Owners of small gardens want a lawn that stays short without weekly work and without a buried boundary wire. They need a battery robotic lawn mower that steers by satellite positioning and a front camera. The customer supplies finished mowers to a large garden-tool manufacturer that reopens its terms every year, so the mower must go together quickly and repair must need only common tools.

The mower works alone in sun and rain and is hosed clean. It must notice when it runs into something. It must stop its blades when a person presses a stop control on top, or when its front is lifted. The owner sets the cutting height by hand and changes the blades at home with one tool. A workshop changes the battery without opening the electronics.

The charging dock exists and can't be changed. The maker is a plastics moulder with its own assembly line. Its moulds are fed at one point each, and assembly is by hand with screwdrivers and small presses.

| Need | Target or limit |
|---|---|
| Yearly volume | 60,000 |
| Length × width × height | at most 670 × 450 × 300 mm |
| Mass with battery | at most 12 kg |
| Cutting width | at least 170 mm |
| Cutting height | 35 mm or lower to 70 mm or higher, in steps of 10 mm or finer |
| Slope | 20° |
| Supply and running time | 18 V; 1 h at a mean of 40 W |
| Dock | one contact on each side, 186 mm apart, 240 mm above the ground; 21 V, 1.8 A |
| Sealing of the electronics | IP66 |
| Press on the stop control | 250 N |
| Push on the front in a collision | 250 N |
| Height control, if it turns | 3 N m against its end stops |
| Blade stop | within 2 s |
| Safety | IEC 60335-2-107 |

---

**What the slope asks of the wheels**

I size the drive at the mass limit. On 20°, 12 kg pulls back with 12 × 9.81 × sin 20° = 40 N. Grass adds about a tenth of the force pressing on the slope, 11 N. With wheels of 110 mm radius, each of two driven wheels needs 51 × 0.11 / 2 = 2.8 N m. A bought 18 V gearmotor with a 60:1 planetary gearbox gives 3 N m rated and 5 N m peak. Its two 6001 bearings carry the wheel. At peak, both wheels push with 2 × 5 / 0.11 = 91 N, and that is the load case for a caster caught on an edge.

**Turning on the spot**

The driven wheels stand at the rear, with two free casters 330 mm ahead. Steered front wheels lose: with a 450 mm wheelbase and 30° of lock, the turning radius is 450 / tan 30° = 780 mm, so the mower can't swing straight into the next lane. Four driven wheels add two gearmotors of 0.67 kg and scuff the grass in every turn.

The caster's 10 mm stainless stem turns in two acetal bushes. The 91 N push acts at axle height, 73 mm below the middle of the lower bush, and half the mower's weight, 51 N, acts 16 mm behind the stem. Together they bend it with 91 × 0.073 + 51 × 0.016 = 7.5 N m, or 76 MPa, against a yield of about 200 MPa. The stem can also drop 8 mm. When the front is lifted it does so, and a magnet in its top leaves a Hall sensor.

**One sealed box**

Separate sealed cases for the controller, camera and motors would each need a seal and cable glands. Instead one tub and one lid form one sealed room, with a silicone seal 5 mm high in a 4 mm groove between them, under 14 screws. The camera's housing closes the lid's front on a foam gasket, and the key panel is bonded on. The bumper, lift and stop sensors read magnets through the wall, so they need no openings. The gearmotors seal on O-rings. The battery sits in a pocket that opens downward, outside the sealed room, behind a hatch with four screws.

The tub is PP-GF30 for stiffness and low water uptake, and the lid is PC-ABS. Both have 4 mm walls. The visible covers are ASA, which stands sunlight. At 60,000 a year each moulding justifies its own tool: at an estimated 90 s a shot, the tub needs 1,500 press hours. Whether one feed point per mould fills these shapes has to be worked out, above all round the shell's ring; the top cover, with its 2.5 mm wall and large window, is to be tested. Slides are kept for places such as the gearmotor seats and the deck's clips.

**Moving the cutter, not the mower**

Raising the whole chassis would move every wheel mounting. A spindle of 5 mm lead needs seven turns for the 35 mm range. I lift only the cutter, on a face cam of 60 mm lead. A dial turned through 300° then gives 60 × 300 / 360 = 50 mm, from 30 to 80 mm in eleven settings 5 mm apart.

The cam's slope is about 18.6°, too steep to hold by friction alone. The cutter unit weighs about 1.1 kg and turns the cam back with 11 × 0.06 / 2π = 0.11 N m. A sprung ball in dimples at 24 mm radius resists with about 0.26 N m. The cutter only rests on the cam, so below its top setting it can ride up over an obstacle.

The motor stands in a PA6-GF30 cup that slides on two 8 mm steel rods. The cup's bores are 8.5 mm, so it still sinks when the nylon swells or the rods' spacing scatters. A folded EPDM boot seals cup to tub. At the top setting each of its twelve flanks has 17.5 / 12 = 1.5 mm of height for a 0.8 mm wall.

**Blades that give way**

A rigid bar blade would pass a stone's whole blow to the shaft. Three hardened steel blades swing on pivots at 70 mm radius and reach to 95 mm, which cuts 190 mm. At 2,600 rpm the tips run at 26 m/s. The 50 W motor gives 50 / 272 = 0.18 N m and drives the disc directly. A guard travels with the disc. Its rim reaches 8 mm below the blades, and its front slots are 8 to 9 mm wide.

**Only the skirt floats**

If the whole cover moved in a collision, everything that stands through it would need room. The 51 mm dial alone would need a hole of about 61 × 64 mm. So the shell is screwed to the lid, and only the skirt floats with its comb, centred by four rubber feet: 10 mm back, 3 mm forward and 5 mm to each side. Backward and sideways, its travel ends where the edge of its opening meets the tub's wall, so the posts that carry it are spared the blow. A polypropylene comb of nine teeth meets low obstacles in front.

**A stop key that can't cock**

A plunger through the lid would need a moving seal. The key is an 80 × 41 mm plate on two arms, hinged 44 mm ahead of its middle. It swings 5°, or 3.8 mm at its middle, and lands on ridges under both long walls. Two magnets face two Hall sensors. Either channel shuts off all three motor drivers without the controller, and the low transistors then brake the disc and wheels.

**Dock, boards and leads**

Two nickel-plated brass rails stand out to 93 mm on each side at the dock's height. The main board lies in the tub; the vision board and satellite antenna hang in the lid, and the key board sits under the panel on top. Five leads join the halves, each with a loop that lets it be plugged in with the lid 200 mm above the rim. The cutter's lead has its own slack loop for the 50 mm of travel.

**Order of building and service**

The gearmotors enter the tub from its sides. Boards, rods, cam and cutter follow from above. The finished lid is plugged in and screwed down. Battery and hatch follow, then shell, top cover, rails, key, dial and deck. Skirt, casters, wheels, guard and disc go on last, so the parts that wear come off first. A 3 mm hex key changes the blades from below.

**Check against the brief**

- Volume: to be tested. One tool copes with the tub, but pieces that each mower needs four times, such as the rubber feet at 240,000 a year, may need more than one.
- Assembly by hand: not met yet. The caster wheels' halves are welded and must snap together instead. The time for 117 screws has to be measured.
- Size: met, about 600 × 400 × 263 mm.
- Mass: met, 10.4 kg.
- Cutting width: met, 190 mm.
- Cutting height: met, 30 to 80 mm in 5 mm steps. The play in the bores lets the disc lean 0.9°, which is 1.5 mm at the tips.
- Slope: torque met in a straight climb at 10.4 kg, 2.8 × 10.4 / 12 = 2.4 N m needed against 3 N m rated. The grass's drag is a guess, to be measured. Grip on wet grass is to be tested.
- Running time: not shown. A full new pack gives 45 Wh / 40 W = 1.1 h, but the diode in the charging path keeps it from filling, and ageing takes more. Before release it needs 3 Ah cells, for 54 Wh. The mean draw in wet grass is to be tested.
- Dock: met, 186 mm across and 240 mm high. The 21 V charging path has a 3 A fuse for the 1.8 A.
- Sun: the boards' heat in the sealed box is to be measured.
- IP66: not met yet. The moving seals are the boot, the dial's O-ring and the gearmotors' lip seals. The cutter motor is specified without a shaft seal, which makes its shaft the first place to watch. Before release it must be ordered with a lip seal, whose drag on the 50 W motor has to be measured. The battery socket snaps into the tub without a seal of its own, so there the hatch's foam gasket alone keeps water out. The socket must get one, and the box then has to stand dust and water jets.
- 250 N on the stop key: to be tested in the middle of its 2.6 mm roof.
- 250 N on the front: to be tested at the comb's end teeth, which lie outside its screws.
- 3 N m on the dial: to be tested. The flat that drives the cam sees 3,000 / 2.5 = 1,200 N on about 34 mm², with roughly twice the mean 35 MPa at its edge. That is near acetal's yield, so before release the cam's peg needs a second flat, which about halves the edge pressure and must still let the knob go on only one way.
- Blade stop within 2 s and IEC 60335-2-107: to be tested. The lift sensors act only through the controller and need a path past it, as the stop key has.
- Blade and battery change: met, with one hex key and one screwdriver.

Three weak spots stay open. At the top speed of 0.54 m/s, stopping within the bumper's 10 mm would take 1.5 g, more than the tyres can hold, so the bumper senses a hit but doesn't absorb it. The mower must slow before obstacles that the camera sees, and the force of a hit is to be measured. Obstacles lower than about 59 mm pass under it. A child's hand or foot can be one of them. The comb can drop only 16 mm, because with the casters at the foot of a 20° slope its teeth hang 120 mm out over it, where the ground has risen 120 × tan 20° = 44 mm of their 60. So before release the guard's rim must reach further below the blades. How far has to be tested with dummy hands and feet, and at low settings it flattens more grass ahead of the blades. Turning on the spot sweeps a circle of about 0.9 m, so the mower must back out of narrower passages. Neither skirt nor camera watches its tail, so the disc must stand still meanwhile, and whether the drive motors' current shows a hit there has to be tested. The model has none of the changes due before release: it still shows, for instance, the cutter motor without a lip seal, the cam's peg with one flat and the guard's rim 8 mm below the blades.

design.py (build123d, millimetres) builds the pieces and their assembly, and ends with product, the parts list, where each made piece names the folder of its shop programs. Its other words: bodies: what moves as one, the first standing still; joins: how the copies of a body hold; joints: a tree, each at 0 in the pose drawn; stops: copies that meet at the end of a range; followers: pushed along until they touch; rolls: how it runs on the floor; springs: their two ends; cables: drawn only; order: each copy with the way it comes from, and how far; show: about six seconds of the product at work; along: threaded on before the wire is fixed; bends: pressed aside as the other moves; yearly: how many are made in a year; spec: the ratings, loads, sizes and flows of such a product; drives: what moves each axis. Part 1 of 4:

FILE: design.py
"""Robotic lawn mower with RTK and camera guidance. The nose points to -y; +x is the mower's left."""

import math
from bisect import bisect
from functools import cache

from build123d import *


SUB, CLIP = Mode.SUBTRACT, Mode.INTERSECT
SEAM = 0.4  # between neighbouring covers

# ---- Axes
AXLE_Y, WHEEL_R, WHEEL_X = 146, 110, 144  # WHEEL_X: the wheel's inner face
CASTER_X, CASTER_Y, CASTER_R, TRAIL, CASTER_DROP = 121, -184, 40, 16, 8
DISC_Y = -10
CUT_HEIGHT, LIFT = 55, 25  # the blades stand 30 to 80 above the lawn
DIAL_Y, DIAL_SWING, DIAL_STEP = 74.5, 150, 30
CAM_LEAD = 360 * LIFT / DIAL_SWING
KEY_Y, KEY_LEVER, KEY_SWING = -106, 44, 5  # the stop key swings about a hinge that far ahead of its middle
BUMP, BUMP_AHEAD, BUMP_SIDE = 10, 3, 5  # the skirt floats backward, forward and to each side

# ---- Shell
SHELL_WALL, SHELL_RIM, SHELL_FOOT = 4, 129, 30
BAND, BEVEL = 9.5, 13  # the flat band round the black field; the bevel round the wheel arch
# y | band's outer edge x, z | field: crown, drop, inset | shoulder's lower edge x, z, belly | flare's crest x, z, belly | side x
SHELL_ROWS = [
    (-290, 151, 98, 20, 0, 11.5, 186, 62, 1, 187.5, 50, 0, 188.5),
    (-277, 150, 117, 20, 0, 11.5, 186, 78, 1, 187.5, 66, 0, 188.3),
    (-258, 148.5, 142, 19, 0, 11.5, 186, 100, 1, 187.5, 87, 0, 188),
    (-232, 145.5, 171, 13.5, 0, 11.5, 185.5, 123, 1.5, 186.8, 109, 0, 187.4),
    (-207, 143, 193, 8.5, 0, 11.5, 184, 140, 2, 186, 122, 0, 186.7),
    (-180, 141, 210, 5, 0, 11.5, 181.5, 153, 2, 186, 128, 1, 186.6),
    (-149, 138, 224, 2.5, 0, 11.3, 176.5, 169, 2, 186, 132, 2.5, 186.6),
    (-93, 134, 238, 0.5, 0, 11, 166, 195, 2, 185.7, 135, 4.5, 186.4),
    (-39, 130, 245.5, -1, 0, 11, 158, 212, 1.5, 185.3, 140, 5, 186.2),
    (-5, 127.5, 248, -1.5, 0, 11, 153, 221, 1, 184.6, 152, 5, 186),
    (15, 126, 249, -2, 0, 11, 150.5, 226, 1, 183.3, 168, 5, 185.6),
    (40, 124.5, 249.7, -2.3, 0, 11, 147, 231, 0.5, 179.8, 194, 4.5, 183.3),
    (69, 122.5, 250, -2.5, 0, 11, 143, 236, 0, 173.5, 218, 3, 178),
    (95, 121, 250, -2.3, 0.3, 11, 138.5, 240, 0, 167, 232, 2, 172.5),
    (123, 120, 250, -2, 0.8, 11.2, 134, 242, -1, 161, 239, 1, 167),
    (150, 118.5, 250, -1, 1.5, 11.5, 131, 242, -1.5, 155.5, 239.5, 0.5, 161.5),
    (177, 117, 250, 0, 2.5, 12, 127.5, 240, -1.5, 150, 236, 0, 156),
    (215, 115.2, 250, 2, 4, 13, 122.5, 235, -1, 143, 225, -1, 149),
    (250, 114, 250, 4, 7, 15, 119, 227, -0.5, 135.5, 205, -2, 141.5),
    (272, 113.6, 250, 6, 15, 18, 118, 220, -0.5, 130.5, 187, -2, 135.5),
    (288, 113.5, 250, 7, 29, 21, 117.7, 213, -0.5, 126.5, 171, -1.5, 130.5),
    (306, 113.5, 250, 7, 58, 26, 117.7, 205, -0.5, 122.5, 152, -1, 125),
]
NOSE = [(0, -278), (57, -276), (105, -270.5), (133, -264), (149, -258), (160, -249), (173, -230), (183, -209), (193, -184)]
TAIL, TAIL_NOTCH, HULL_DRAFT = 302.5, [(97, 302.5), (89, 291), (0, 297)], 3
ARCH = [(26, 115), (30, 150), (43, 177), (63, 199), (92, 217), (131, 227), (170, 226), (210, 215), (247, 193), (272, 171), (287, 152)]
FIELD_FRONT = [(0, -225), (45, -224.6), (78, -222.6), (106, -217.5), (118, -213)]
FIELD_SIDE = [(127.5, -197), (125, -158), (121.5, -112), (117.5, -57), (114.5, -3), (111, 51), (108, 105), (104.5, 159), (100.8, 213), (97.8, 247)]
FIELD_REAR = [(86, 264), (50, 270), (0, 273)]
FIELD_CORNERS = (128.3, -208.5), (96.6, 261)
SHELL_SCREWS = [(45, -253, 154), (160, -106, 180), (134, 85, 224), (131, 212, 212)]  # x, y, foot of the boss
SHELL_PILOTS = [12.5, 15.5, 12.5, 12.5]  # depths

# ---- Skirt and comb
SKIRT_WALL, SKIRT_FOOT, SKIRT_TOP = 4, 59, 127.5
# a station: lower edge x, y | crease x, y, z | upper edge x, y
SKIRT_NOSE = [(0, -298, 0, -294, 108, 0, -277), (60, -295.4, 59.5, -291.4, 108, 56, -275), (100, -290.7, 99.4, -286.8, 106.5, 95, -271), (128, -286, 127, -282.8, 95, 121, -266), (152, -278, 150.7, -275.6, 86.5, 143, -260),
              (168, -265.5, 166.2, -263.7, 86, 157.5, -250), (184, -243, 182, -241.7, 85, 171.5, -230), (195, -219, 192.8, -218.2, 85, 181, -210), (199, -192, 196.6, -192, 84, 184.5, -188)]
SKIRT_SIDE = [(199, -56, 196.6, -56, 84, 184.5, -56), (199.4, -40, 198.4, -40, 99, 184.5, -40), (200, 60, 199, 60, 99, 184.5, 60)]
SKIRT_END = [(20, 135), (25, 97), (39, 94), (41, 50)]
SKIRT_NOTCH = [(137, 50, 0), (99, 96, 14)]
COMB_R, COMB_NOSE, COMB_WALL, COMB_TOP = 689, -292.9, 2.5, 102
COMB_UPPER, COMB_LOWER = [(131, 66), (94, COMB_TOP)], [(131, 61), (119, 61), (106, 76)]
RIB_PITCH, RIBS, TOOTH_PITCH, TEETH = 6, 43, 24, 9
COMB_SCREWS, COMB_PILOT_TOP = [(-60, -274.5), (12, -276.5), (60, -274.5)], 122
COMB_FLANGE, COMB_BACK, COMB_BRACE = 3.5, -262, (2.4, -250)  # a brace ties each boss to the skirt's nose and bears on the flange up to its back: width, y of its root

# ---- Top cover, deck and console
COVER_WALL, COVER_COVE = 2.5, 0.7  # the radius of its inside corners
HOOD_X, HOOD_NOSE, HOOD_DRAFT, LEDGE, CROSS_SEAM = 77.3, -247, 1.5, 248.5, 126
HOOD_ROWS = [(-250, 250.8, 2.2), (0, 250.8, 2.2), (126, 250.8, 2.2), (180, 250.2, 2.4), (220, 249, 2.6), (250, 246.2, 2.8), (266, 241.6, 3), (280, 233.5, 3.4)]  # y, edge, crown
CHEEK = [(-218.5, 190), (HOOD_NOSE, LEDGE)]
SCOOP = [(86.5, -230, 0), (120, -230, 0), (109.5, -50, 0), (86.5, -50, 0)]
SCOOP_FLOOR = [(-235, 198), (-191, 198), (-50, 249)]
SCOOP_RIB = [(101.5, -194), (104.5, -194), (100.5, -80), (98.5, -80)]
DECK_X, DECK_EDGE, DECK_CROWN = 76.4, 250.8, 2.2
WINDOW_X, CATCH_Z, BARB, DECK_BARB = 53, 240.5, 0.5, 0.7  # the deck's barbs have ramps of 45 degrees, to be prised off
CLIPS, COVER_SCREWS, COVER_SCREW_X, COVER_SEAT = (-150, -70, 70), (-135, -40, 100), 63.5, 240
TAIL_RIB, TAIL_CROSS_RIB = 1.5, (190, 205)  # ribs stand the cover's tail on the lid: their root; the cross rib's length and y
TAIL_HOOKS, HOOK_REACH, HOOK_FOOT, HOOK_TOP, HOOK_FALL = FIELD_REAR[1], 4, 229, 236, 32  # the two long ribs hook under the shell's edge
CONSOLE_W, CONSOLE_Y, CONSOLE_Z = 90, (-131.5, 120), 249
KEY_W, KEY_L, KEY_TOP, KEY_FOOT, KEY_WALL = 80, 41, 260, 244.2, 2.6
KEY_ARM_X, KEY_ARM_W = 12, 15
KEY_SHAFT, KEY_CRADLE_X, KEY_MAGNET_Z = (4.6, 50), 21.8, 241.6
PANEL_W, PANEL_L, PANEL_Y = 80, 77, -40
DISPLAY_W, DISPLAY_L, DISPLAY_Y = 57, 27, -50
BUTTON_D, BUTTONS = 15, [(-21, -22), (0, -22), (21, -22)]
RAIN_Y, RAIN_X, RAIN_D, RAIN_SEAT = 16, 8, 8.5, 249
KNOB_D, KNOB_FACE, KNOB_BAR, HEIGHT = 51, 247, (17, 43), 263
DIAL_WELL, DIAL_FLOOR = (80, 82), 245.5
RAIL_X, RAIL_Y, RAIL_Z, RAIL_T, RAIL_TONGUE = 93, (-244, -165), 239.5, 1.5, (-204, -170)
RAIL_SLOT, RAIL_SCREWS = (-234, RAIL_TONGUE[1]), [(COVER_SCREW_X, -197), (COVER_SCREW_X, -177)]
TERMINAL_L, TERMINAL_T = 9.5, 0.8
LENS_X, LENS_Z, LAMP_Z, LAMP_PITCH = -16, 221, 240.5, 8
LENS_OPENING = (26, 13, 6.4, 0, 1)  # the lens's wide field passes through it; below it, a round seat locates the barrel
FACE_Y, FACE_Z, FACE_LEAN = -222, 193, 13.5  # the camera's face, at its lower edge
NOSE_W, GLASS_W, GLASS_Z, GLASS_T = 149, 88, (195.5, 246), 1.5
VISOR = [(LENS_X + x, z, r) for x, z, r in [(-14, 235, 50), (14, 235, 50), (27, 240, 0), (27, 247.5, 0), (-27, 247.5, 0), (-27, 240, 0)]]
GRILLE_W, GRILLE_Z, GRILLE_T, GRILLE_PITCH, GRILLE, GRILLE_D = 28.2, (191.5, LEDGE - 0.2), 2.2, (2.4, 4), (9, 8), 1.4
GRILLE_X, GRILLE_PINS, GRILLE_PIN_D = (NOSE_W - GRILLE_W) / 2, (199, 242), 2.6

# ---- Drive wheel
TYRE_R, RIM_R, LUGS, LUG_ROW, WEB, TYRE_W = 100.5, 96, 20, 20, 38, 43
CAP_R, CAP_EDGE, CAP_TOP, CAP_BLADES, CAP_RIBS = 88, 47.5, 53, 6, range(30, 76, 3)
WHEEL_WALL, CAP_CLIPS, CAP_CLIP_R, WHEEL_SCREW_R = 4, 4, 80, 18

# ---- Screw bosses for thread-forming screws of 3.5, 2.9 and 2.2
BOSS, PILOT, CLEAR = 7.5, 2.8, 3.9
MID_BOSS, MID_PILOT, MID_CLEAR = 6.2, 2.3, 3.2
SMALL_BOSS, SMALL_PILOT, SMALL_CLEAR = 5, 1.75, 2.4
PIN_DRAFT = 0.55  # degrees, on core pins and ribs

# ---- Tub and lid
TUB = [(118, -236, 20), (144, -210, 20), (144, -30, 20), (118, 15, 20), (118, 222, 20), (96, 244, 20)]
TUB_WALL, TUB_DRAFT, RIM, FLOOR, WELL, WELL_Y = 4, 1.5, 150, 110, 72, 104
GROOVE, GROOVE_DEEP, FLANGE, FLANGE_UNDER = 4.6, 4, 6.8, 143
LID_SCREWS = [(75, -245.2), (137.5, -229.5), (153.2, -128), (139, -2.9), (127.2, 60), (127.2, 191), (66, 253.2)]
LID_EAR, LID_EAR_TURNS = [(-4, -11), (4.5, -4.5, 3), (4.5, 4.5, 3), (-4, 11)], (-90, -45, 0, 30, 0, 0, 90)  # round each screw, with x outward
LID_WALL, LID_TOP, SPINE_W, SPINE_Y, SPINE_TOP = 4, 170, 148, (-207, 228), 236
BROW_W, BROW_Y, BROW_TOP, BROW_DRAFT = 96, (-210, -165), RAIN_SEAT, PIN_DRAFT
SKIRT_POSTS, SKIRT_POST_D, SKIRT_EAR_X, WIDE_WASHER = [(163, -182), (163, -62)], 8, (138, 177), (4.3, 25, 1.2)
FEET, FOOT_D, FOOT_TIP, FOOT_GRIP = [(164.5, -149), (164.5, -29)], 16, 12, 7
FOOT_CUP, FOOT_CUP_Z, FOOT_CUP_WALL = (20, 23, 9, 0, -1.5), 116, 2.6
BUMP_MAGNETS, BUMP_MAGNET, BUMP_REACH = [(156.5, -126), (156.5, -93)], (10, 5), (21, 7)  # each sensor lies that far inside and ahead of its magnet
GRIP, GRIP_WALL = (100, 36, 269.3, 170), 3  # the carrying grip: width, depth, y, top
BAY_Y, BATTERY, HATCH_SCREWS = 208, (103, 27, 72), [(30, 183.5), (30, 232.5)]
BAY, BAY_TOP, BATTERY_Z, HATCH_Z = (106.4, 30.4), 149, 74, (67, 70)
HATCH_GASKET, BATTERY_PAD = (4.2, 3), (30, 20, 4)
BATTERY_KEY = (25, 2.6, 2.2)  # a rib in the bay runs in a groove of the pack: x, width, depth
VENT, VENT_D, SOUNDER, SOUNDER_D = (92, 55), 8, (-96, 62), 22
SOCKET, SOCKET_TOP, SOCKET_BLADES = (28, 14, 4), 156, (20, 8, 5.5)
HOLDER_YS, LEAD_Z, MOTOR_LEAD, BATTERY_X, BATTERY_LEADS = (35, -50), 146, (80, 5.5), 68, (4, 2.6)  # two forks grip the long leads
SEAT_X, MOTOR_D, MOTOR_BOLT, HUB_PILOT = 128, 44, 22, 20  # the gearmotor's seat

# ---- Cutter and height mechanism
BLADE, BLADE_HOLE, BLADE_R, BLADES = (35, 18, 0.6), 10, 70, 3
DISC_R, DISC_FACE, DISC_TOP, DISC_SCREW_R = 80, CUT_HEIGHT + 1, 66, 14
CUP_R, CUP_FOOT, CUP_TOP, CUP_SCREW_R, MOTOR_SCREW_R = 43, 78, 197, 35.5, 19
CUTTER_FACE, CUTTER_LENGTH = CUP_FOOT + 3, 62  # the cutter motor
ROD_R, ROD_ANGLE, ROD_D, ROD_Z, BUSH_FOOT = 55, 30, 8, (130, 230), 165  # the rods stand half-way to the cam, so the cup can't cock
ROD_SOCKET, ROD_SLOT = ROD_D + 0.15, 1.2  # the lid's right socket is that much longer, for the scatter of the rods' distance
ROD_BORE = ROD_D + 0.5  # the cup's two bores leave room for that scatter, and for the nylon to swell
RECESS_R, RECESS_Z, RING_SCREW_R, BOOT_T, BOOT_WALL = 70, 124, 63, 1.5, 0.8
BOOT_R, BOOT_FLANKS, BOOT_BEADS = (44, 58), 12, (40.4, 58.4)
MOTOR_RING, MOTOR_GROOVE = (45, 1.5), (22.3, 24.4, 1.15)  # the O-ring under the cutter motor
CAM_R, CAM_FOOT, FINGER_Z, FINGER_R, CAM_NECK, CAM_JOURNAL = 30, 152, 186, 2.2, 226, 16
DETENT_R, BALL_D, DIMPLE, CAM_PIN, CAM_PEG = 24, 6, 0.9, 16.8, (11, 4, 240.5, 250)
CAM_FLANGE, CAM_KEEPER, DETENT_FLOOR = (35, CAM_FOOT + 3), (43.5, DIAL_Y), 132.8  # a washer on a post holds the cam's flange down
SEAL_BORE, SEAL_MOUTH, SEAL_LEAD, CAM_PLAY = CAM_JOURNAL + 3.4, CAM_NECK - 0.8, (0.45, 1), 0.8  # the lid's seat for the dial's O-ring, its lead-in, and the gap to the cam's shoulder
STOP_RIB, STOP_SECTOR, KNOB_FLANGE = 3, (13.6, 17, 6), (56, 240.9, 242.4)

# ---- Casters
CASTER_W = 48
FORK_TOP, FORK_GAP, STEM_D, STEM_Z, CLIP_Z = 90, CASTER_W + 6, 10, (85.5, 150), 145
AXLE_D, AXLE_BORE, AXLE_HEAD = 6, 6.15, (10, 3)  # its hexagon head lies in a collar of the fork
HOLDER_Z, HOLDER_EARS, DOME_D, DOME_TOP = (107, 135), [(12, 29), (-12, 29)], 22, 155

# ---- Boards: size, centre and screw holes
MAIN = dict(size=(176, 108), at=(0, -143, 124), holes=(164, 96))
VISION = dict(size=(112, 60), at=(0, -162, 221), holes=(104, 52))
KEYBOARD = dict(size=(70, 68), at=(0, PANEL_Y, 238.4), holes=(62, 60))
LAMP_BOARD, LAMP_HOLES, LAMP_SEAT = (37, 9), 30, -228
HALL_BOARD, HALL_HOLES, HALL_POST = (22, 18), (7.5, 6), 3.5
BOARD_T = 1.6
CAMERA_SEAT, CAMERA_HOLES, BEZEL_BACK, BEZEL_SCREWS = -214, 20, -212.2, [(54, 208), (54, 228)]
BEZEL_EAR, BEZEL_SEAT = 3, -213  # the lid's bosses enter the ears, locate the nose and set its gasket's squeeze
BROW_WINDOW, BEZEL_GASKET, DISPLAY_T = (60, 36), (GLASS_W + 8, 54, 4), 1
ANTENNA_Y, ANTENNA_Z, ANTENNA_HOLES, FOIL, FOIL_AT = 190, 218, 52, (14, 44, 0.5), (50, 132)
KEY_SPRINGS, KEY_MAGNETS = [(28, KEY_Y), (-28, KEY_Y)], [(KEY_ARM_X, KEY_Y + 11), (-KEY_ARM_X, KEY_Y + 11)]
GROMMETS, GROMMET_HOLE = [(60, -158), (-60, -158)], 7.2  # a ring terminal passes the hole
MAIN_PLUGS = dict(left=(58, 43), cutter=(0, 43), right=(-58, 43), battery=(32, 45), charge=(-27, 45), thermistor=(-40, 5), vision=(-45, -44), display=(24, -44), antenna=(38, -30), sounder=(-72, -20))
MAIN_HALL_X, MAIN_HALL_YS, HALL_PLUG_Y = 82.8, (10, 36, -36), 9.8
VISION_PLUGS = dict(main=(38, -4), lamp=(36, -22), camera=(-LENS_X, -24.5), rain=(-41, 24), stop_1=(-26, 24), stop_2=(26, 24), link=(-47, 12), wifi=(36, 14))
KEY_PLUG, LAMP_PLUG = (0, -20), (0, -0.5)  # on the boards' backs


def slope(degrees):
    return math.tan(math.radians(degrees))


def both(points):
    """Each point on the left and on the right."""
    return [(side * p[0], *p[1:]) for p in points for side in (1, -1)]


def mirrored(half):
    """The whole of a symmetric outline from its +x half."""
    return [*half, *[(-p[0], *p[1:]) for p in half[::-1] if p[0]]]


def circle(radius, count, start=0, centre=(0, 0)):
    return [(centre[0] + radius * math.cos(a), centre[1] + radius * math.sin(a)) for a in (math.radians(start + 360 * k / count) for k in range(count))]


def hexagon(flats):
    return circle(flats / math.sqrt(3), 6)


def normals(points):
    return [Vector(a[1] - b[1], b[0] - a[0]).normalized() for a, b in zip(points, points[1:])]


def shifted(points, by, closed=False):
    """A polyline moved to its left, by one distance or by one for each leg."""
    ways = normals([*points, points[0]] if closed else points)
    legs = list(zip(ways, by if isinstance(by, list) else [by] * len(ways)))
    legs = [legs[-1], *legs] if closed else [legs[0], *legs, legs[-1]]
    moves = [(m * a + n * b) / (1 + m.dot(n)) for (m, a), (n, b) in zip(legs, legs[1:])]
    return [(p[0] + v.X, p[1] + v.Y) for p, v in zip(points, moves)]


def outline(corners, z=0, inset=0):
    """A closed wire through anticlockwise corners (x, y, radius), moved inward by inset."""
    points = [Vector(x, y, z) for x, y in shifted(corners, inset, True)]
    ends = []
    for k, p in enumerate(points):
        u, v = (p - points[k - 1]).normalized(), (points[(k + 1) % len(points)] - p).normalized()
        turn = math.atan2(u.cross(v).Z, u.dot(v))
        radius = corners[k][2] if len(corners[k]) > 2 else 0
        radius = radius and max(radius - math.copysign(1, turn) * inset, 0.3)
        reach = radius * abs(math.tan(turn / 2))
        ends.append((p - u * reach, u, p + v * reach, radius))
    edges = []
    for k, (start, way, end, radius) in enumerate(ends):
        edges += [Edge.make_tangent_arc(start, way, end)] if radius else []
        edges.append(Edge.make_line(end, ends[(k + 1) % len(ends)][0]))
    return Wire(edges)


def spline(points, ways=None):
    return Edge.make_spline([Vector(*p) for p in points], ways)


def even(rows, count):
    """Rows at even steps of their first column, on curves that never overshoot the given ones."""
    steps = [b[0] - a[0] for a, b in zip(rows, rows[1:])]
    rates = [[(v - u) / h for u, v in zip(a, b)] for a, b, h in zip(rows, rows[1:], steps)]
    slopes = [rates[0], *([2 * p * q / (p + q) if p * q > 0 else 0 for p, q in zip(a, b)] for a, b in zip(rates, rates[1:])), rates[-1]]
    out = []
    for i in range(count):
        y = rows[0][0] + sum(steps) * i / (count - 1)
        k = min(bisect([r[0] for r in rows], y), len(steps)) - 1
        t, h = (y - rows[k][0]) / steps[k], steps[k]
        out.append([y, *[(1 + 2 * t) * (1 - t) ** 2 * a + t * (1 - t) ** 2 * h * p + t * t * (3 - 2 * t) * b + t * t * (t - 1) * h * q for a, b, p, q in zip(rows[k], rows[k + 1], slopes[k], slopes[k + 1])][1:]])
    return out


class Prism(BasePartObject):
    """An outline at z0, drawn to z1 and narrowing by the draft."""

    def __init__(self, corners, z0, z1, draft=1, inset=0, mode=Mode.ADD):
        wires = [outline(corners, z0, inset), outline(corners, z1, inset + abs(z1 - z0) * slope(draft))]
        solid = Solid.make_loft(wires, ruled=True) if draft else Solid.extrude(Face(wires[0]), (0, 0, z1 - z0))
        super().__init__(solid, mode=mode)


def rectangle(w, l, r=0, x=0, y=0):
    return [(x - w / 2, y - l / 2, r), (x + w / 2, y - l / 2, r), (x + w / 2, y + l / 2, r), (x - w / 2, y + l / 2, r)]


class Pad(Prism):
    """A block w x l with corner radius r at z0, narrowing toward z1."""

    def __init__(self, w, l, r, z0, z1, draft=1, inset=0, mode=Mode.ADD):
        super().__init__(rectangle(w, l, r), z0, z1, draft, inset, mode)


class Post(BasePartObject):
    """A round post or pin, d across at z0, narrowing toward z1."""

    def __init__(self, d, z0, z1, draft=0.5, mode=Mode.ADD):
        high, foot = abs(z1 - z0), Plane((0, 0, z0), x_dir=(1, 0, 0), z_dir=(0, 0, z1 - z0))
        super().__init__(Solid.make_cone(d / 2, d / 2 - high * slope(draft), high, foot) if draft else Solid.make_cylinder(d / 2, high, foot), mode=mode)


class Turned(BasePartObject):
    """An anticlockwise profile (r, z, corner radius), revolved about z."""

    def __init__(self, profile, mode=Mode.ADD):
        super().__init__(Solid.revolve(Plane.XZ * Face(outline(profile)), 360, Axis.Z), mode=mode)


def on_xz(x=0, z=0):
    """Features drawn from the front: their z runs toward the nose."""
    return Plane.XZ.location * Pos(x, z)


def on_yz(y=0, z=0):
    """Features drawn from the left: their z runs along +x."""
    return Plane.YZ.location * Pos(y, z)


def with_mirror(shape):
    return [shape, shape.mirror(Plane.YZ)]


def level(edges, z):
    """The edges that lie flat at that height."""
    return [e for e in edges if all(abs(e.position_at(t).Z - z) < 0.01 for t in (0, 0.5, 1))]


def corner_radii(thick, depth=0.0):
    """The radii of crests and roots, that deep in a moulded wall: half the wall inside a corner, and one wall more outside it."""
    return 1.5 * thick - depth, 0.5 * thick + depth


# ======================================================================== Shell

def shell_profile(row):
    """Half a section as a control polygon, from the foot of the side up and in to the crown of the field."""
    _, bx, bz, crown, drop, inset, cx, cz, shoulder, dx, dz, flare, side = row
    belly = lambda a, b, by: ((a[0] + b[0]) / 2 - 2 * by * (n := normals([a, b])[0]).X, (a[1] + b[1]) / 2 - 2 * by * n.Y)
    gx = bx - inset
    rise = crown / (0.3 * gx) / (1 + drop ** 2)
    gz = bz + rise * inset - drop
    foot = (side + slope(1) * (dz - BEVEL - SHELL_FOOT), SHELL_FOOT)
    return [foot, (side, dz - BEVEL), (dx, dz), belly((dx, dz), (cx, cz), flare), (cx, cz), belly((cx, cz), (bx, bz), shoulder), (bx, bz), (bx - BAND, bz + rise * BAND), (gx, gz), (0.6 * gx, gz + crown / 0.75), (0, gz + crown / 0.75)]


@cache
def shell_body(wall=0.0):
    """The sculpted body over its whole length, or the room inside a wall."""
    rows = even(SHELL_ROWS, 37)
    halves, wires = [shell_profile(r) for r in rows], []
    for k, (row, half) in enumerate(zip(rows, halves)):
        a, b = max(k - 1, 0), min(k + 1, len(rows) - 1)
        rates = [Vector(q[0] - p[0], q[1] - p[1]) / (rows[b][0] - rows[a][0]) for p, q in zip(halves[a], halves[b])]
        points = shifted(half, [wall * math.hypot(1, n.dot(u + v) / 2) for n, u, v in zip(normals(half), rates, rates[1:])])
        p = [Vector(x, row[0], z) for x, z in mirrored([(points[0][0], SHELL_FOOT - wall), *points[1:-1]])]
        spans = [(0, 1), (1, 2), (2, 4), (4, 6), (6, 7), (7, 8), (8, 11), (11, 12), (12, 13), (13, 15), (15, 17), (17, 18), (18, 19)]
        wires.append(Wire([*(Edge.make_bezier(*p[i:j + 1]) for i, j in spans), Edge.make_line(p[-1], p[0])]))
    return Solid.make_loft(wires)


def hull(wall=0.0):
    """The plan that trims the nose's band and the tail."""
    wires = []
    for z in (SHELL_RIM - 25, HEIGHT):
        half = [*NOSE, (215, TAIL), *TAIL_NOTCH]
        points = [Vector(x, y, z) for x, y in shifted(mirrored(half), wall + (z - SHELL_RIM) * slope(HULL_DRAFT), True)]
        n = len(NOSE)
        side = points[n - 1:n + 3], points[n + 4:n + 8]
        lines = [[Edge.make_line(a, b) for a, b in zip(s, s[1:])] for s in side]
        wires.append(Wire([spline([*points[n + 7:], *points[:n]]), *lines[0], Edge.make_three_point_arc(*points[n + 2:n + 5]), *lines[1]]))
    return Solid.make_loft(wires, ruled=True)


@cache
def shell_skin(wall=0.0):
    return (shell_body(wall) & hull(wall)).solid()


@cache
def field(inset=0.0):
    """The black top field, as a column."""
    half = [*FIELD_FRONT, FIELD_CORNERS[0], *FIELD_SIDE, FIELD_CORNERS[1], *FIELD_REAR]
    p = [Vector(x, y, 170) for x, y in shifted(mirrored(half), inset, True)]
    f, s, r = len(FIELD_FRONT), len(FIELD_SIDE), len(FIELD_REAR)
    a, b = f + s + 1, f + s + 2 * r + 1
    c = b + s + 1
    curves = [spline(p[c + 1:] + p[:f]), spline(p[f + 1:a]), spline(p[a + 1:b]), spline(p[b + 1:c])]
    corners = [Edge.make_bezier(*p[k - 1:k + 2]) for k in (f, a, b, c)]
    return Solid.extrude(Face(Wire([e for pair in zip(curves, corners) for e in pair])), (0, 0, 100))


def under_rim(lift=0.0):
    """All that lies below the shell's rim and inside its wheel arches."""
    arch = shifted([(ARCH[0][0] - 1, SHELL_RIM - 30), *ARCH], lift)[1:]
    with BuildPart() as room:
        with BuildSketch(Plane.YZ):
            with BuildLine():
                Spline(*arch)
                Polyline(arch[-1], (400, arch[-1][1]), (400, 0), (arch[0][0], 0), arch[0])
            make_face()
            with Locations((-400, 0)):
                Rectangle(800, SHELL_RIM + lift, align=Align.MIN)
        extrude(amount=260, both=True)
    return room.part


def fin_coves():
    """The fillet inside each fin, between its flank and its tail."""
    wires = []
    for z in range(ARCH[-1][1] - 4, SHELL_ROWS[-1][2] - SHELL_WALL + 1, 7):
        y = TAIL - SHELL_WALL - (z - SHELL_RIM) * slope(HULL_DRAFT)
        x = max(p.X for p, _ in shell_body(SHELL_WALL).find_intersection_points(Axis((0, y, z - 0.1), (1, 0, 0))))
        wires.append(Pos(x, y) * outline([(-3, 0.2), (0.2, 0.2, 2.6), (0.2, -3), (1.5, -3), (1.5, 1.5), (-3, 1.5)], z + 0.3))
    return with_mirror(Solid.make_loft(wires))


@cache
def make_shell():
    with BuildPart() as bosses:
        for x, y, foot in both(SHELL_SCREWS):
            with Locations((x, y)):
                Post(BOSS - 0.5, foot, foot + 45, -0.5)
        add(shell_body(SHELL_WALL / 2), mode=CLIP)
    with BuildPart() as room:
        add(shell_skin(SHELL_WALL))
        fillet([room.edges().sort_by_distance((x, y - SHELL_WALL - 3, 190))[0] for x, y in both(TAIL_NOTCH[:1])], SHELL_WALL / 2)
    with BuildPart() as shell:
        add(shell_skin())
        fillet([shell.edges().sort_by_distance((x, y - 3, 190))[0] for x, y in both(TAIL_NOTCH[1:2])], SHELL_WALL / 2)
        add(room.part, mode=SUB)
        add(fin_coves())
        add([field(), under_rim()], mode=SUB)
        add(bosses.part)
        for place, depth in zip(SHELL_SCREWS, SHELL_PILOTS):
            with Locations(*both([place])):
                Post(PILOT + 0.1, 0, depth, PIN_DRAFT, mode=SUB)
    return shell.part


# ======================================================================== Skirt and comb

TUB_SIDE, TUB_NOSE = (v - math.copysign((RIM - SKIRT_TOP) * slope(TUB_DRAFT), v) for v in (TUB[1][0], TUB[0][1]))
SKIRT_OPENING = [(124, TUB_NOSE - BUMP, 14), (TUB_SIDE + BUMP_SIDE, -221, 14), (TUB_SIDE + BUMP_SIDE, 90, 0)]
BUMP_YAW = math.degrees(BUMP_SIDE / (AXLE_Y - TUB[1][1] - TUB[1][2] * slope(22.5)))  # about the middle of the axle, as in a turn on the spot


def skirt_station(station, wall):
    """Four points up the skirt's wall: lower edge, crease, step and upper edge."""
    x0, y0, x1, y1, z1, x2, y2 = station
    foot, crease, top = Vector(x0, y0, SKIRT_FOOT), Vector(x1, y1, z1), Vector(x2, y2, SKIRT_TOP)
    lean = Vector(*SKIRT_SIDE[0][2:5]) if station in SKIRT_SIDE else crease
    share = (z1 + 4 - lean.Z) / (SKIRT_TOP - lean.Z)
    step = Vector(lean.X + (x2 - lean.X) * share, y1 + (y2 - y1) * share, z1 + 4)
    plan = [(-SKIRT_NOSE[1][0], SKIRT_NOSE[1][1]), *(s[:2] for s in SKIRT_NOSE + SKIRT_SIDE)]
    moved = shifted(plan, 1)[plan.index((x0, y0))]
    inward = Vector(moved[0] - x0, moved[1] - y0).normalized()
    points = [foot + (foot - crease) * ((8 + wall) / (z1 - SKIRT_FOOT)), crease, step, top, top + inward * 10]
    flat = [(-p.dot(inward), p.Z) for p in points]
    out = [p - inward * (b[0] - a[0]) + Vector(0, 0, b[1] - a[1]) for p, a, b in zip(points, flat, shifted(flat, wall))]
    return [Vector(out[0].X, out[0].Y, points[0].Z), *out[1:4]]


@cache
def skirt_body(wall=0.0):
    wires = []
    for ring in zip(*(skirt_station(s, wall) for s in SKIRT_NOSE + SKIRT_SIDE)):
        n, flip = len(SKIRT_NOSE), lambda p: Vector(-p.X, p.Y, p.Z)
        nose = [*map(flip, ring[n - 1:0:-1]), *ring[:n]]
        run = [0]
        for a, b in zip(SKIRT_NOSE, SKIRT_NOSE[1:]):
            run.append(run[-1] + math.dist(a[:2], b[:2]))
        sides = [*ring[n - 1:], *map(flip, ring[:n - 2:-1])]
        front = Edge.make_spline(nose, [Vector(0, -1, 0), Vector(0, 1, 0)], parameters=[run[-1] + s for s in [*(-r for r in run[:0:-1]), *run]], scale=False)
        wires.append(Wire([front, *(Edge.make_line(a, b) for a, b in zip(sides, sides[1:]))]))
    return Solid.make_loft(wires, ruled=True)


def skirt_trim(lift=0.0):
    """All below the skirt's lower edge and in its notch."""
    with BuildPart() as room:
        Pad(520, 800, 0, SKIRT_FOOT + lift, 0, 0)
        with Locations(on_xz()):
            Prism(mirrored(SKIRT_NOTCH), 250, 400, 0, -lift)
    return room.part


def skirt_end(lift=0.0):
    return on_yz() * Prism([*SKIRT_END, (120, 50), (120, 135)], -260, 260, 0, -lift, mode=Mode.PRIVATE)


def foot_cups(wall=0.0):
    """The room in which each rubber foot swings, or that much more."""
    floor = FOOT_CUP_Z + FOOT_CUP_WALL - wall
    return [Pos(x, y) * Prism(rectangle(*FOOT_CUP), SKIRT_TOP + 1 - wall, floor, 8, -wall, mode=Mode.PRIVATE) for x, y in both(FEET)]


@cache
def make_skirt():
    under, (brace_w, brace_root) = SKIRT_TOP - SKIRT_WALL, COMB_BRACE
    with BuildPart() as brace:
        with Locations(on_yz()):
            Prism([(COMB_NOSE, COMB_TOP), (COMB_BACK, COMB_TOP), (brace_root, under + 1), (COMB_NOSE, under + 1)], -brace_w, brace_w, 0)
        with Locations((0, COMB_BACK)):
            Pad(brace_w, 80, 0, under + 1, COMB_TOP, PIN_DRAFT, mode=CLIP)
    with BuildPart() as room:
        add(skirt_body(SKIRT_WALL))
        fillet([e for e in level(room.edges(), under) if e.center().Y < SKIRT_SIDE[-1][1] - SKIRT_WALL], SKIRT_WALL / 2)
        fillet([room.edges().sort_by_distance((x - math.copysign(SKIRT_WALL, x), 0, z - 2))[0] for x, _, z in both([SKIRT_SIDE[-1][2:5]])], SKIRT_WALL / 2)
        with Locations(*COMB_SCREWS):
            Post(BOSS - 0.3, under + 1, COMB_TOP, mode=SUB)
        add([Pos(x, 0) * brace.part for x, _ in COMB_SCREWS], mode=SUB)
    with BuildPart() as skirt:
        add(skirt_body())
        add(room.part, mode=SUB)
        add([skirt_trim(), skirt_end()], mode=SUB)
        Prism(mirrored(SKIRT_OPENING), under - 2, SKIRT_TOP + 2, 0, mode=SUB)
        with Locations(*COMB_SCREWS):
            Post(PILOT + 0.1, COMB_TOP, COMB_PILOT_TOP, PIN_DRAFT, mode=SUB)
        with Locations(*both(BUMP_MAGNETS)):
            d, high = BUMP_MAGNET
            Post(d + 4, under + 1, under - 1 - high)
            Post(d + 0.2, under - 1 - high, under - 1, 0, mode=SUB)
            Post(d - 2, under - 1, under, 0, mode=SUB)
        add(foot_cups(FOOT_CUP_WALL))
        add(foot_cups(), mode=SUB)
        with Locations(*both(FEET)):
            Post(FOOT_TIP + 0.2, FOOT_CUP_Z - 1, under, 0, mode=SUB)
        with BuildSketch(Plane.XY.offset(under - 1)):
            with Locations(*[(x, y - (BUMP + 0.5 - BUMP_AHEAD) / 2) for x, y in both(SKIRT_POSTS)]):
                RectangleRounded(SKIRT_POST_D + 2 * BUMP_SIDE + 1, SKIRT_POST_D + BUMP + 0.5 + BUMP_AHEAD, SKIRT_POST_D / 2)
            with Locations(*[p[:2] for p in both(SHELL_SCREWS[:2])]):
                Circle(4.25)  # the driver's way to the shell's screws
        extrude(amount=SKIRT_WALL + 2, mode=SUB)
    return skirt.part


def comb_face(depth):
    """What lies behind the comb's curved face, that much further in."""
    radius, lean = COMB_R - depth, slope(4.7)
    return Pos(0, COMB_NOSE + COMB_R) * Solid.make_cone(radius + 9 * lean, radius - 51 * lean, 60, Plane.XY.offset(SKIRT_FOOT - 9))


def comb_outline(lift=0.0):
    corners = mirrored([*COMB_LOWER[::-1], *COMB_UPPER])
    return on_xz() * Prism(corners, 240, 320, 0, lift, mode=Mode.PRIVATE)


@cache
def make_comb():
    front = lambda x: COMB_NOSE + COMB_R - math.sqrt(COMB_R ** 2 - x * x)
    with BuildPart() as ribs:
        with GridLocations(RIB_PITCH, 0, RIBS, 1):
            Prism(rectangle(4, 60, 0, y=-285), 55, 105, 0.55)
        add(comb_face(-1), mode=CLIP)
        add(comb_face(1), mode=SUB)
    with BuildPart() as flange:
        Prism(rectangle(TOOTH_PITCH * (TEETH - 1), 40, 2, y=COMB_BACK - 20), COMB_TOP + 1, COMB_TOP - COMB_FLANGE, 0)  # from end tooth to end tooth
        add(comb_face(0.5), mode=CLIP)
    with BuildPart() as tooth:
        with Locations(on_yz()):
            Prism([(-2.3, 60, 1), (11, 60, 2), (22, COMB_TOP), (4.6, COMB_TOP), (2.6, 76), (-2.5, 76)], -2, 2, 0)
        Pad(3, 60, 0, COMB_TOP, 59, 0.55, mode=CLIP)
    with BuildPart() as comb:
        add(comb_outline())
        add(comb_face(0), mode=CLIP)
        add(comb_face(COMB_WALL), mode=SUB)
        add([ribs.part, flange.part])
        add(comb_outline(), mode=CLIP)
        for x in (TOOTH_PITCH * (k - TEETH // 2) for k in range(TEETH)):
            y = front(x)
            add(Pos(x, y) * tooth.part)
        with Locations(on_xz()):
            Prism(mirrored([(COMB_UPPER[0][0], 40), *COMB_UPPER]), 200, 360, 0, mode=CLIP)
        with Locations(*COMB_SCREWS):
            Post(CLEAR, COMB_TOP + 1, COMB_TOP - 5, 0, mode=SUB)
    return comb.part


# ======================================================================== Top cover and deck

@cache
def hood(wall=0.0):
    """The raised centre, from the camera's hood to the tail, with the seat for the deck."""
    wires = []
    for y, edge, crown in even(HOOD_ROWS, 28):
        x, z = HOOD_X - wall, edge - wall * (1 + max(y - 230, 0) / 250)
        foot = x + slope(HOOD_DRAFT) * (z - 175 + wall)
        p = [Vector(a, y, b) for a, b in mirrored([(foot, 175 - wall), (x, z)])]
        wires.append(Wire([Edge.make_line(p[0], p[1]), Edge.make_bezier(p[1], (0, y, z + 2 * crown), p[2]), Edge.make_line(p[2], p[3]), Edge.make_line(p[3], p[0])]))
    return (Solid.make_loft(wires) - Prism(rectangle(200, 400, 0, y=CROSS_SEAM + SEAM + wall - 200), LEDGE - wall, HEIGHT, 0, mode=Mode.PRIVATE)).solid()


def scoops(wall=0.0):
    with BuildPart() as scoop:
        Prism(SCOOP, 250, 185, 1.5, -1.5 - wall)
        with Locations(on_yz()):
            floor = shifted(SCOOP_FLOOR, -wall)
            Prism([*floor, (floor[-1][0], 270), (floor[0][0], 270)], 60, 140, 0, mode=CLIP)
        fillet([e for e in scoop.edges() if abs(e.tangent_at(0.5).Y) > 0.9 and e.center().Z < 240], COVER_COVE + wall)
    return with_mirror(scoop.part)


def before_cheeks(lift=0.0):
    (y0, z0), (y1, z1) = CHEEK
    lean = (y1 - y0) / (z1 - z0)
    return on_yz() * Prism([(y0 - 30 * lean, z0 - 30), (y1 + 10 * lean, z1 + 10), (-300, z1 + 10), (-300, z0 - 30)], -82, 82, 0, -lift, mode=Mode.PRIVATE)


def cover_window(lift=0.0):
    """The opening under the deck, for the console, the brow and the rails."""
    wide, rear = HOOD_X - COVER_WALL + 0.6, RAIL_TONGUE[1] + 3
    return Prism(mirrored([(wide, -260), (wide, rear), (WINDOW_X, rear), (WINDOW_X, CROSS_SEAM - 4, 4)]), 236, HEIGHT, 0, -lift, mode=Mode.PRIVATE)


HOOK_FACE = Plane((0, TAIL_HOOKS[1], HOOK_TOP), z_dir=(0, slope(HOOK_FALL), 1))  # it falls as the shell's underside does


def tail_ribs():
    """Two ribs from the cross seam to the hooks, and one across them."""
    edge, (length, cross_y) = TAIL_HOOKS[1], TAIL_CROSS_RIB
    front, tip = CROSS_SEAM + COVER_WALL / 2, edge + HOOK_REACH
    with BuildPart() as ribs:
        with Locations(*both([TAIL_HOOKS])):
            Pad(TAIL_RIB, 2 * edge, 0, DECK_EDGE, HOOK_FOOT, PIN_DRAFT)
        with Locations(on_yz()):
            Prism([(front, DECK_EDGE), (front + 1, SPINE_TOP), (SPINE_Y[1], SPINE_TOP), (edge - HOOK_REACH, HOOK_FOOT), (tip, HOOK_FOOT), (tip + 0.4, DECK_EDGE)], -HOOD_X, HOOD_X, 0, mode=CLIP)
        hooks = split(bisect_by=HOOK_FACE, keep=Keep.BOTTOM, mode=Mode.PRIVATE)
        add(field(SEAM), mode=CLIP)
        add(hooks)
        with Locations((0, cross_y)):
            Pad(length, TAIL_RIB, 0, DECK_EDGE, SPINE_TOP, PIN_DRAFT)
    return ribs.part


@cache
def make_top_cover():
    under = LEDGE - COVER_WALL
    with BuildPart() as ribs:
        for side in (1, -1):
            Prism([(side * x, y) for x, y in SCOOP_RIB][::side], 190, 245, 0)
        with Locations(on_yz()):
            Prism([(-194, 196.5), (-80, 236.8), (-80, 238.8), (-194, 200.5)], -110, 110, 0, mode=CLIP)
    with BuildPart() as crown:
        add(hood(COVER_WALL))
        upper = [e for e in crown.edges() if e.length > 100 and e.center().Z > COVER_SEAT]
        fillet([e for e in upper if abs(e.tangent_at(0.5).Y) > 0.9 or e.center().Z > LEDGE], COVER_COVE)
    with BuildPart() as room:
        add(shell_body(COVER_WALL))
        add(scoops(COVER_WALL), mode=SUB)
        fillet([e for e in room.edges(Select.NEW) if e.length > 100], COVER_COVE)
    with BuildPart() as cover:
        add(shell_body())
        add(hood())
        fillet([e for e in cover.edges(Select.NEW) if e.length > 300], COVER_COVE)
        add(scoops(), mode=SUB)
        frame = tail_ribs() & Pos(0, 0, -COVER_WALL / 2) * cover.part
        add(field(SEAM).fuse(Prism(rectangle(2 * HOOD_X + 5, 60, 0, y=-240), 180, 260, 0, mode=Mode.PRIVATE) - Prism(rectangle(200, 60, 0, y=-240), 170, 197, 0, mode=Mode.PRIVATE)), mode=CLIP)
        add(room.part, mode=SUB)
        add(crown.part, mode=SUB)
        add(before_cheeks(), mode=SUB)
        add([ribs.part, frame])
        with Locations(*both([(WINDOW_X + 0.5, y) for y in CLIPS])):
            Pad(3, 18, 0, under + 1, CATCH_Z, 0.6)
        add(cover_window(), mode=SUB)
        with Locations(*both([(HOOD_X, sum(RAIL_SLOT) / 2)])):
            Pad(8, RAIL_SLOT[1] - RAIL_SLOT[0] + 1, 0, RAIL_Z - 0.2, HEIGHT, -1, mode=SUB)
        with Locations(*both([(COVER_SCREW_X, y) for y in COVER_SCREWS])):
            Post(13, under + 1, COVER_SEAT, 2)
            Post(8.6, LEDGE + 1, COVER_SEAT + COVER_WALL, 2, mode=SUB)
            Post(CLEAR, COVER_SEAT - 1, LEDGE, 0, mode=SUB)
    return cover.part


def crowned(half, edge, crown, foot, y0, y1, bevel=0.0):
    """A plate along y with an arched top."""
    side = [(half - bevel, edge), *([(half, edge - bevel)] if bevel else []), (half, foot)]
    with BuildPart() as plate:
        with BuildSketch(Plane.XZ.offset(-y0)):
            with BuildLine():
                ThreePointArc(side[0], (0, edge + crown), (bevel - half, edge))
                Polyline(*mirrored(side))
            make_face()
        extrude(amount=y0 - y1)
    return plate.part

@cache
def make_deck():
    middle, length = sum(CONSOLE_Y) / 2, CONSOLE_Y[1] - CONSOLE_Y[0]
    with BuildPart() as deck:
        add(crowned(DECK_X, DECK_EDGE, DECK_CROWN, LEDGE, HOOD_NOSE, CROSS_SEAM, 1.2))
        add(crowned(49.5, LEDGE + 0.9, 0.9, LEDGE - 1, HOOD_NOSE + 2.5, CONSOLE_Y[0] - 3), mode=SUB)
        with Locations((0, middle)):
            Pad(CONSOLE_W + 3, length + 3, 9, LEDGE + 1, CONSOLE_Z - COVER_WALL, 3)
            Pad(CONSOLE_W - 2, length - 2, 7, CONSOLE_Z, HEIGHT, -15, mode=SUB)
        with Locations((0, DIAL_Y + 1)):
            Pad(DIAL_WELL[0] + 3, DIAL_WELL[1] + 3, 9, CONSOLE_Z - 1, DIAL_FLOOR - COVER_WALL, 25)
            Pad(*DIAL_WELL, 7, CONSOLE_Z + 0.5, DIAL_FLOOR, 35, mode=SUB)
        with BuildSketch(Plane.XY.offset(DIAL_FLOOR)):
            with Locations((0, DIAL_Y)):
                Circle(KNOB_D / 2 + 3)
                Circle(KNOB_D / 2 + 2.1, mode=SUB)
                Polygon((0, 0), *circle(KNOB_D, 360 // DIAL_STEP, DIAL_SWING - 90)[:3], align=None, mode=SUB)
                with PolarLocations(KNOB_D / 2 + 4.5, 2 * DIAL_SWING // DIAL_STEP + 1, -90 - DIAL_SWING, 2 * DIAL_SWING, endpoint=True):
                    Rectangle(4.5, 1)
        extrude(amount=-0.4, mode=SUB)
        with BuildSketch(Plane.XY.offset(DIAL_FLOOR - 4)):
            with Locations((0, KEY_Y)):
                RectangleRounded(KEY_W + 3, KEY_L + 3, 7.5)
            with Locations((0, PANEL_Y)):
                RectangleRounded(PANEL_W + 2, PANEL_L + 2, 7)
            with Locations((0, RAIN_Y)):
                SlotCenterToCenter(2 * RAIN_X, 13.5)
            with Locations((0, DIAL_Y)):
                Circle(KNOB_D / 2 + 0.7)
            with Locations((0, DIAL_Y + DIAL_WELL[1] / 2 - 3.5)):
                SlotOverall(15, 2)  # the well's drain
        extrude(amount=15, mode=SUB)
        with Locations(*both([(KEY_CRADLE_X, KEY_Y - KEY_LEVER)])):
            Pad(2.2, KEY_SHAFT[0] - 0.3, 0, DECK_EDGE, KEY_FOOT + KEY_SHAFT[0] / 2 + 0.15)  # these shut the stop key's cradles
        with Locations(*both([(GRILLE_X + 1, face_y(GRILLE_Z[1]) - 1)])):
            Pad(GRILLE_W - 5, 1.6, 0, LEDGE + 0.5, LEDGE - 1.5)  # and these keep the grilles in
        with Locations(*both([(DECK_X - 0.9, sum(RAIL_SLOT) / 2)])):
            Pad(1.6, RAIL_SLOT[1] - RAIL_SLOT[0], 0, LEDGE + 0.5, RAIL_Z + RAIL_T + 0.3, 0.5)
        x, z = WINDOW_X - 0.1, CATCH_Z - 0.05
        hook = [(x - 1.6, LEDGE + 0.5), (x - 1.3, z - 3), (x - 0.5, z - 3), (x + 0.1 + DECK_BARB, z - 1), (x + 0.1 + DECK_BARB, z - DECK_BARB), (x, z + 0.1), (x, LEDGE + 0.5)]
        for y in CLIPS:
            add(with_mirror(on_xz() * Prism(hook, -y - 7, -y + 7, 0, mode=Mode.PRIVATE) & Pos(x, y) * Pad(8, 12, 0, LEDGE + 1, z - 4, 1, mode=Mode.PRIVATE)))
    return deck.part


# ======================================================================== Drive wheel

def wheel_rim():
    """The wheel's outside, on which the tread is moulded."""
    return Post(2 * RIM_R, WEB, 0, 0.7, mode=Mode.PRIVATE)


@cache
def make_wheel():
    with BuildPart() as wheel:
        add(wheel_rim())
        Post(2 * (RIM_R - WHEEL_WALL), 0, WEB - WHEEL_WALL, 0.7, mode=SUB)
        Post(62, WEB - 2, 18, 1)
        Post(55, 17, WEB - WHEEL_WALL, 1, mode=SUB)
        fillet(level(wheel.edges(), WEB - WHEEL_WALL), WHEEL_WALL / 2)
        with PolarLocations((RIM_R + 27) / 2, 12, 15):
            Pad(RIM_R - 31.5, 2.8, 0, WEB - 2, 18, 0.7)
        Post(HUB_PILOT + 0.2, WEB - WHEEL_WALL, WEB, 0, mode=SUB)
        with PolarLocations(WHEEL_SCREW_R, 3):
            Post(4.5, WEB - WHEEL_WALL, WEB, 0, mode=SUB)
        with BuildSketch(Plane.XY.offset(WEB - WHEEL_WALL)):
            Circle(CAP_CLIP_R + 0.1)
            Circle(CAP_CLIP_R - 3.2, mode=SUB)
            with PolarLocations(CAP_CLIP_R, CAP_CLIPS):
                Rectangle(14, 15, mode=CLIP)
        extrude(amount=WHEEL_WALL, mode=SUB)
    return wheel.part


@cache
def make_tread():
    edge = TYRE_R - LUG_ROW * slope(1)
    lug = [(TYRE_R - 2, -3.6), (WHEEL_R, -1.1, 0.8), (WHEEL_R, 1.1, 0.8), (TYRE_R - 2, 3.6)]
    with BuildPart() as tread:
        Turned([(CAP_R + 0.6, 0), (edge - 0.8, 0), (edge, 0.8), (TYRE_R, LUG_ROW), (edge, TYRE_W, 3.5), (CAP_R + 1, TYRE_W, 1), (CAP_R + 0.6, WEB)])
        add(wheel_rim(), mode=SUB)
        with PolarLocations(0, LUGS, 4):
            Prism(lug, LUG_ROW, 2 * LUG_ROW - 0.5, 0.6)
        with PolarLocations(0, LUGS, 4 + 180 / LUGS):
            Prism(lug, LUG_ROW, 1.2, 0.6)
    return tread.part


def cap_body(wall=0.0):
    """The cap's dome with its six sunk blades, whose floors are finely ribbed."""
    foot, edge, top, r = WEB - wall, CAP_EDGE - wall, CAP_TOP - wall, CAP_R - wall
    floor = Plane((22, 11, top - 0.4), z_dir=(0.145, 0.1, 1))
    with BuildPart() as ribs:
        for radius in CAP_RIBS:
            Turned(rectangle(1.5, CAP_TOP - WEB, 0, radius, (CAP_TOP + WEB) / 2))
        Prism([(20, -14), (90, -14), (90, 12), (20, 12)], WEB, CAP_TOP, 0, mode=CLIP)
        split(bisect_by=floor.offset(0.35), keep=Keep.BOTTOM)
    with BuildPart() as blade:
        Post(2 * (CAP_R - 9 + 0.6 * wall), CAP_TOP + 1, WEB - 2, 8)
        Prism([(13, -90), (100, -90), (100, 11), (13, 11)], CAP_TOP + 2, WEB - 3, 5, -0.6 * wall, mode=CLIP)
        split(bisect_by=floor, keep=Keep.TOP)
        if not wall:
            add(ribs.part, mode=SUB)
    with BuildPart() as body:
        with BuildSketch(Plane.XZ) as section:
            with BuildLine():
                Polyline((0, top), (0, foot), (r + 0.03 * wall, foot), (r - 0.3, edge - 2.5 + 0.6 * wall), (r - 4.5 + 0.7 * wall, edge + 0.5))
                TangentArc((0, top), (r - 4.5 + 0.7 * wall, edge + 0.5), tangent=(1, 0))
            make_face()
            if wall:
                fillet(section.vertices().sort_by(Axis.X)[-2], wall)
        revolve()
        for k in range(CAP_BLADES):
            add(Rot(0, 0, 360 * k / CAP_BLADES) * blade.part, mode=SUB)
    return body.part


@cache
def make_wheel_cap():
    """Its four clips reach through the wheel, and a screwdriver frees them from behind."""
    r, z = CAP_CLIP_R, WEB - WHEEL_WALL - 0.05
    with BuildPart() as clips:
        Turned([(r - 1.3, z - 3), (r - 0.5, z - 3), (r + 0.1 + BARB, z - 0.6), (r + 0.1 + BARB, z), (r, z), (r, WEB), (r + 0.7, WEB), (r + 0.8, CAP_EDGE - 0.5), (r - 1.5, CAP_EDGE - 0.5)])
        with PolarLocations(r, CAP_CLIPS):
            Pad(14, 14.6, 0, CAP_TOP, z - 4, 1, mode=CLIP)
        add(cap_body(1).fuse(Post(2 * CAP_R - 4, 0, WEB + 1, 0, mode=Mode.PRIVATE)), mode=CLIP)
    with BuildPart() as cap:
        add(cap_body())
        add(cap_body(2.2), mode=SUB)
        add(clips.part)
    return cap.part


# ======================================================================== Tub and lid

CASTERS = [Pos(x, y) for x, y in both([(CASTER_X, CASTER_Y)])]
INNER_FLOOR, CEILING = FLOOR + TUB_WALL, SPINE_TOP - LID_WALL
BUMP_HALLS = [Pos(x - math.copysign(BUMP_REACH[0], x), y - BUMP_REACH[1], INNER_FLOOR) * Rot(0, 0, math.copysign(90, x)) for x, y in both(BUMP_MAGNETS)]
LIFT_HALLS = [Pos(x, y, DOME_TOP) * Rot(0, 0, math.copysign(90, x)) for x, y in both([(CASTER_X, CASTER_Y)])]
STOP_HALLS = [Pos(x, y, CEILING) * Rot(180, 0, 0) for x, y in KEY_MAGNETS]
SEATS = [Pos(side * SEAT_X, AXLE_Y, WHEEL_R) * Rot(0, side * 90, 0) for side in (1, -1)]
MOTOR_BOLTS = circle(MOTOR_BOLT * math.sqrt(2), 4, 45)
RING_SCREWS = circle(RING_SCREW_R, 6, 0, (0, DISC_Y))
BUSHES = both(circle(ROD_R, 1, ROD_ANGLE))
RODS = [(x, DISC_Y + y) for x, y in BUSHES]
LID_EARS = [Pos(side * x, y) * Rot(0, 0, 90 + side * (turn - 90)) for (x, y), turn in zip(LID_SCREWS, LID_EAR_TURNS) for side in (1, -1)]


def holes_of(board):
    (x, y, _), (w, l) = board["at"], board["holes"]
    return [p[:2] for p in rectangle(w, l, 0, x, y)]


def hall_seat():
    """Two posts for a Hall board: one takes its screw, the other has a locating pin."""
    x, y = HALL_HOLES
    with BuildPart() as seat:
        with Locations((x, y), (-x, y)):
            Post(SMALL_BOSS, -0.5, HALL_POST)
        with Locations((-x, y)):
            Post(SMALL_CLEAR - 0.15, HALL_POST, HALL_POST + BOARD_T, 0)
    return seat.part


def hall_pilots(places):
    return [p * Pos(*HALL_HOLES) * Post(SMALL_PILOT, HALL_POST + 1, HALL_POST - 5.6, 0, mode=Mode.PRIVATE) for p in places]


def tub_domes(wall=0.0):
    """What rises from the tub's floor: two domes for the casters, the cam's post and the battery bay."""
    with BuildPart() as domes:
        with Locations((0, BAY_Y)):
            Pad(*BAY, 3, WELL - 1, BAY_TOP + wall, 0.7, -wall)
        fillet(level(domes.edges(), BAY_TOP + wall), TUB_WALL / 2 + wall)
        for places, d, top, crest in ((CASTERS, DOME_D, DOME_TOP, TUB_WALL / 2), ([(0, DIAL_Y)], CAM_PIN + 2, CAM_FOOT, 0)):
            radius = lambda z: d / 2 + wall - (z - FLOOR + 1) * slope(1)
            root, roof = FLOOR + wall, top - TUB_WALL + wall
            with Locations(*places):
                Turned([(0, FLOOR - 1), (radius(root) + 3, FLOOR - 1), (radius(root) + 3, root), (radius(root), root, wall / 2), (radius(roof), roof, crest), (0, roof)])
    return domes.part


def tub_body(wall=0.0):
    """The tub's outside, or the room inside a wall."""
    crest, root = corner_radii(TUB_WALL, wall)
    with BuildPart() as body:
        Prism(mirrored(TUB), RIM + wall, WELL + wall, TUB_DRAFT, wall * (1 - slope(TUB_DRAFT)))
        with Locations(on_yz()):
            Prism([(-300, 50), (WELL_Y + 2, 50), (WELL_Y, FLOOR, 4), (-300, FLOOR)], -160, 160, 0, -wall, mode=SUB)
        fillet([*level(body.edges(), WELL + wall), *(e for e in level(body.edges(), FLOOR + wall) if e.center().Y < WELL_Y - 10)], crest)
        with Locations((0, DISC_Y)):
            Post(2 * (RECESS_R + wall) + 1, FLOOR - 1, RECESS_Z + wall, 2, mode=SUB)
        fillet(level(body.edges(Select.LAST), FLOOR + wall), crest)
        fillet(level(body.edges(), RECESS_Z + wall), root - 1)  # the boot's flange reaches almost into this corner
        add(tub_domes(wall), mode=SUB)
        if wall:
            fillet(body.faces().sort_by(Axis.Z)[0].inner_wires()[0].edges(), wall / 2)  # outside, the hatch's gasket lies on this edge
    return body.part
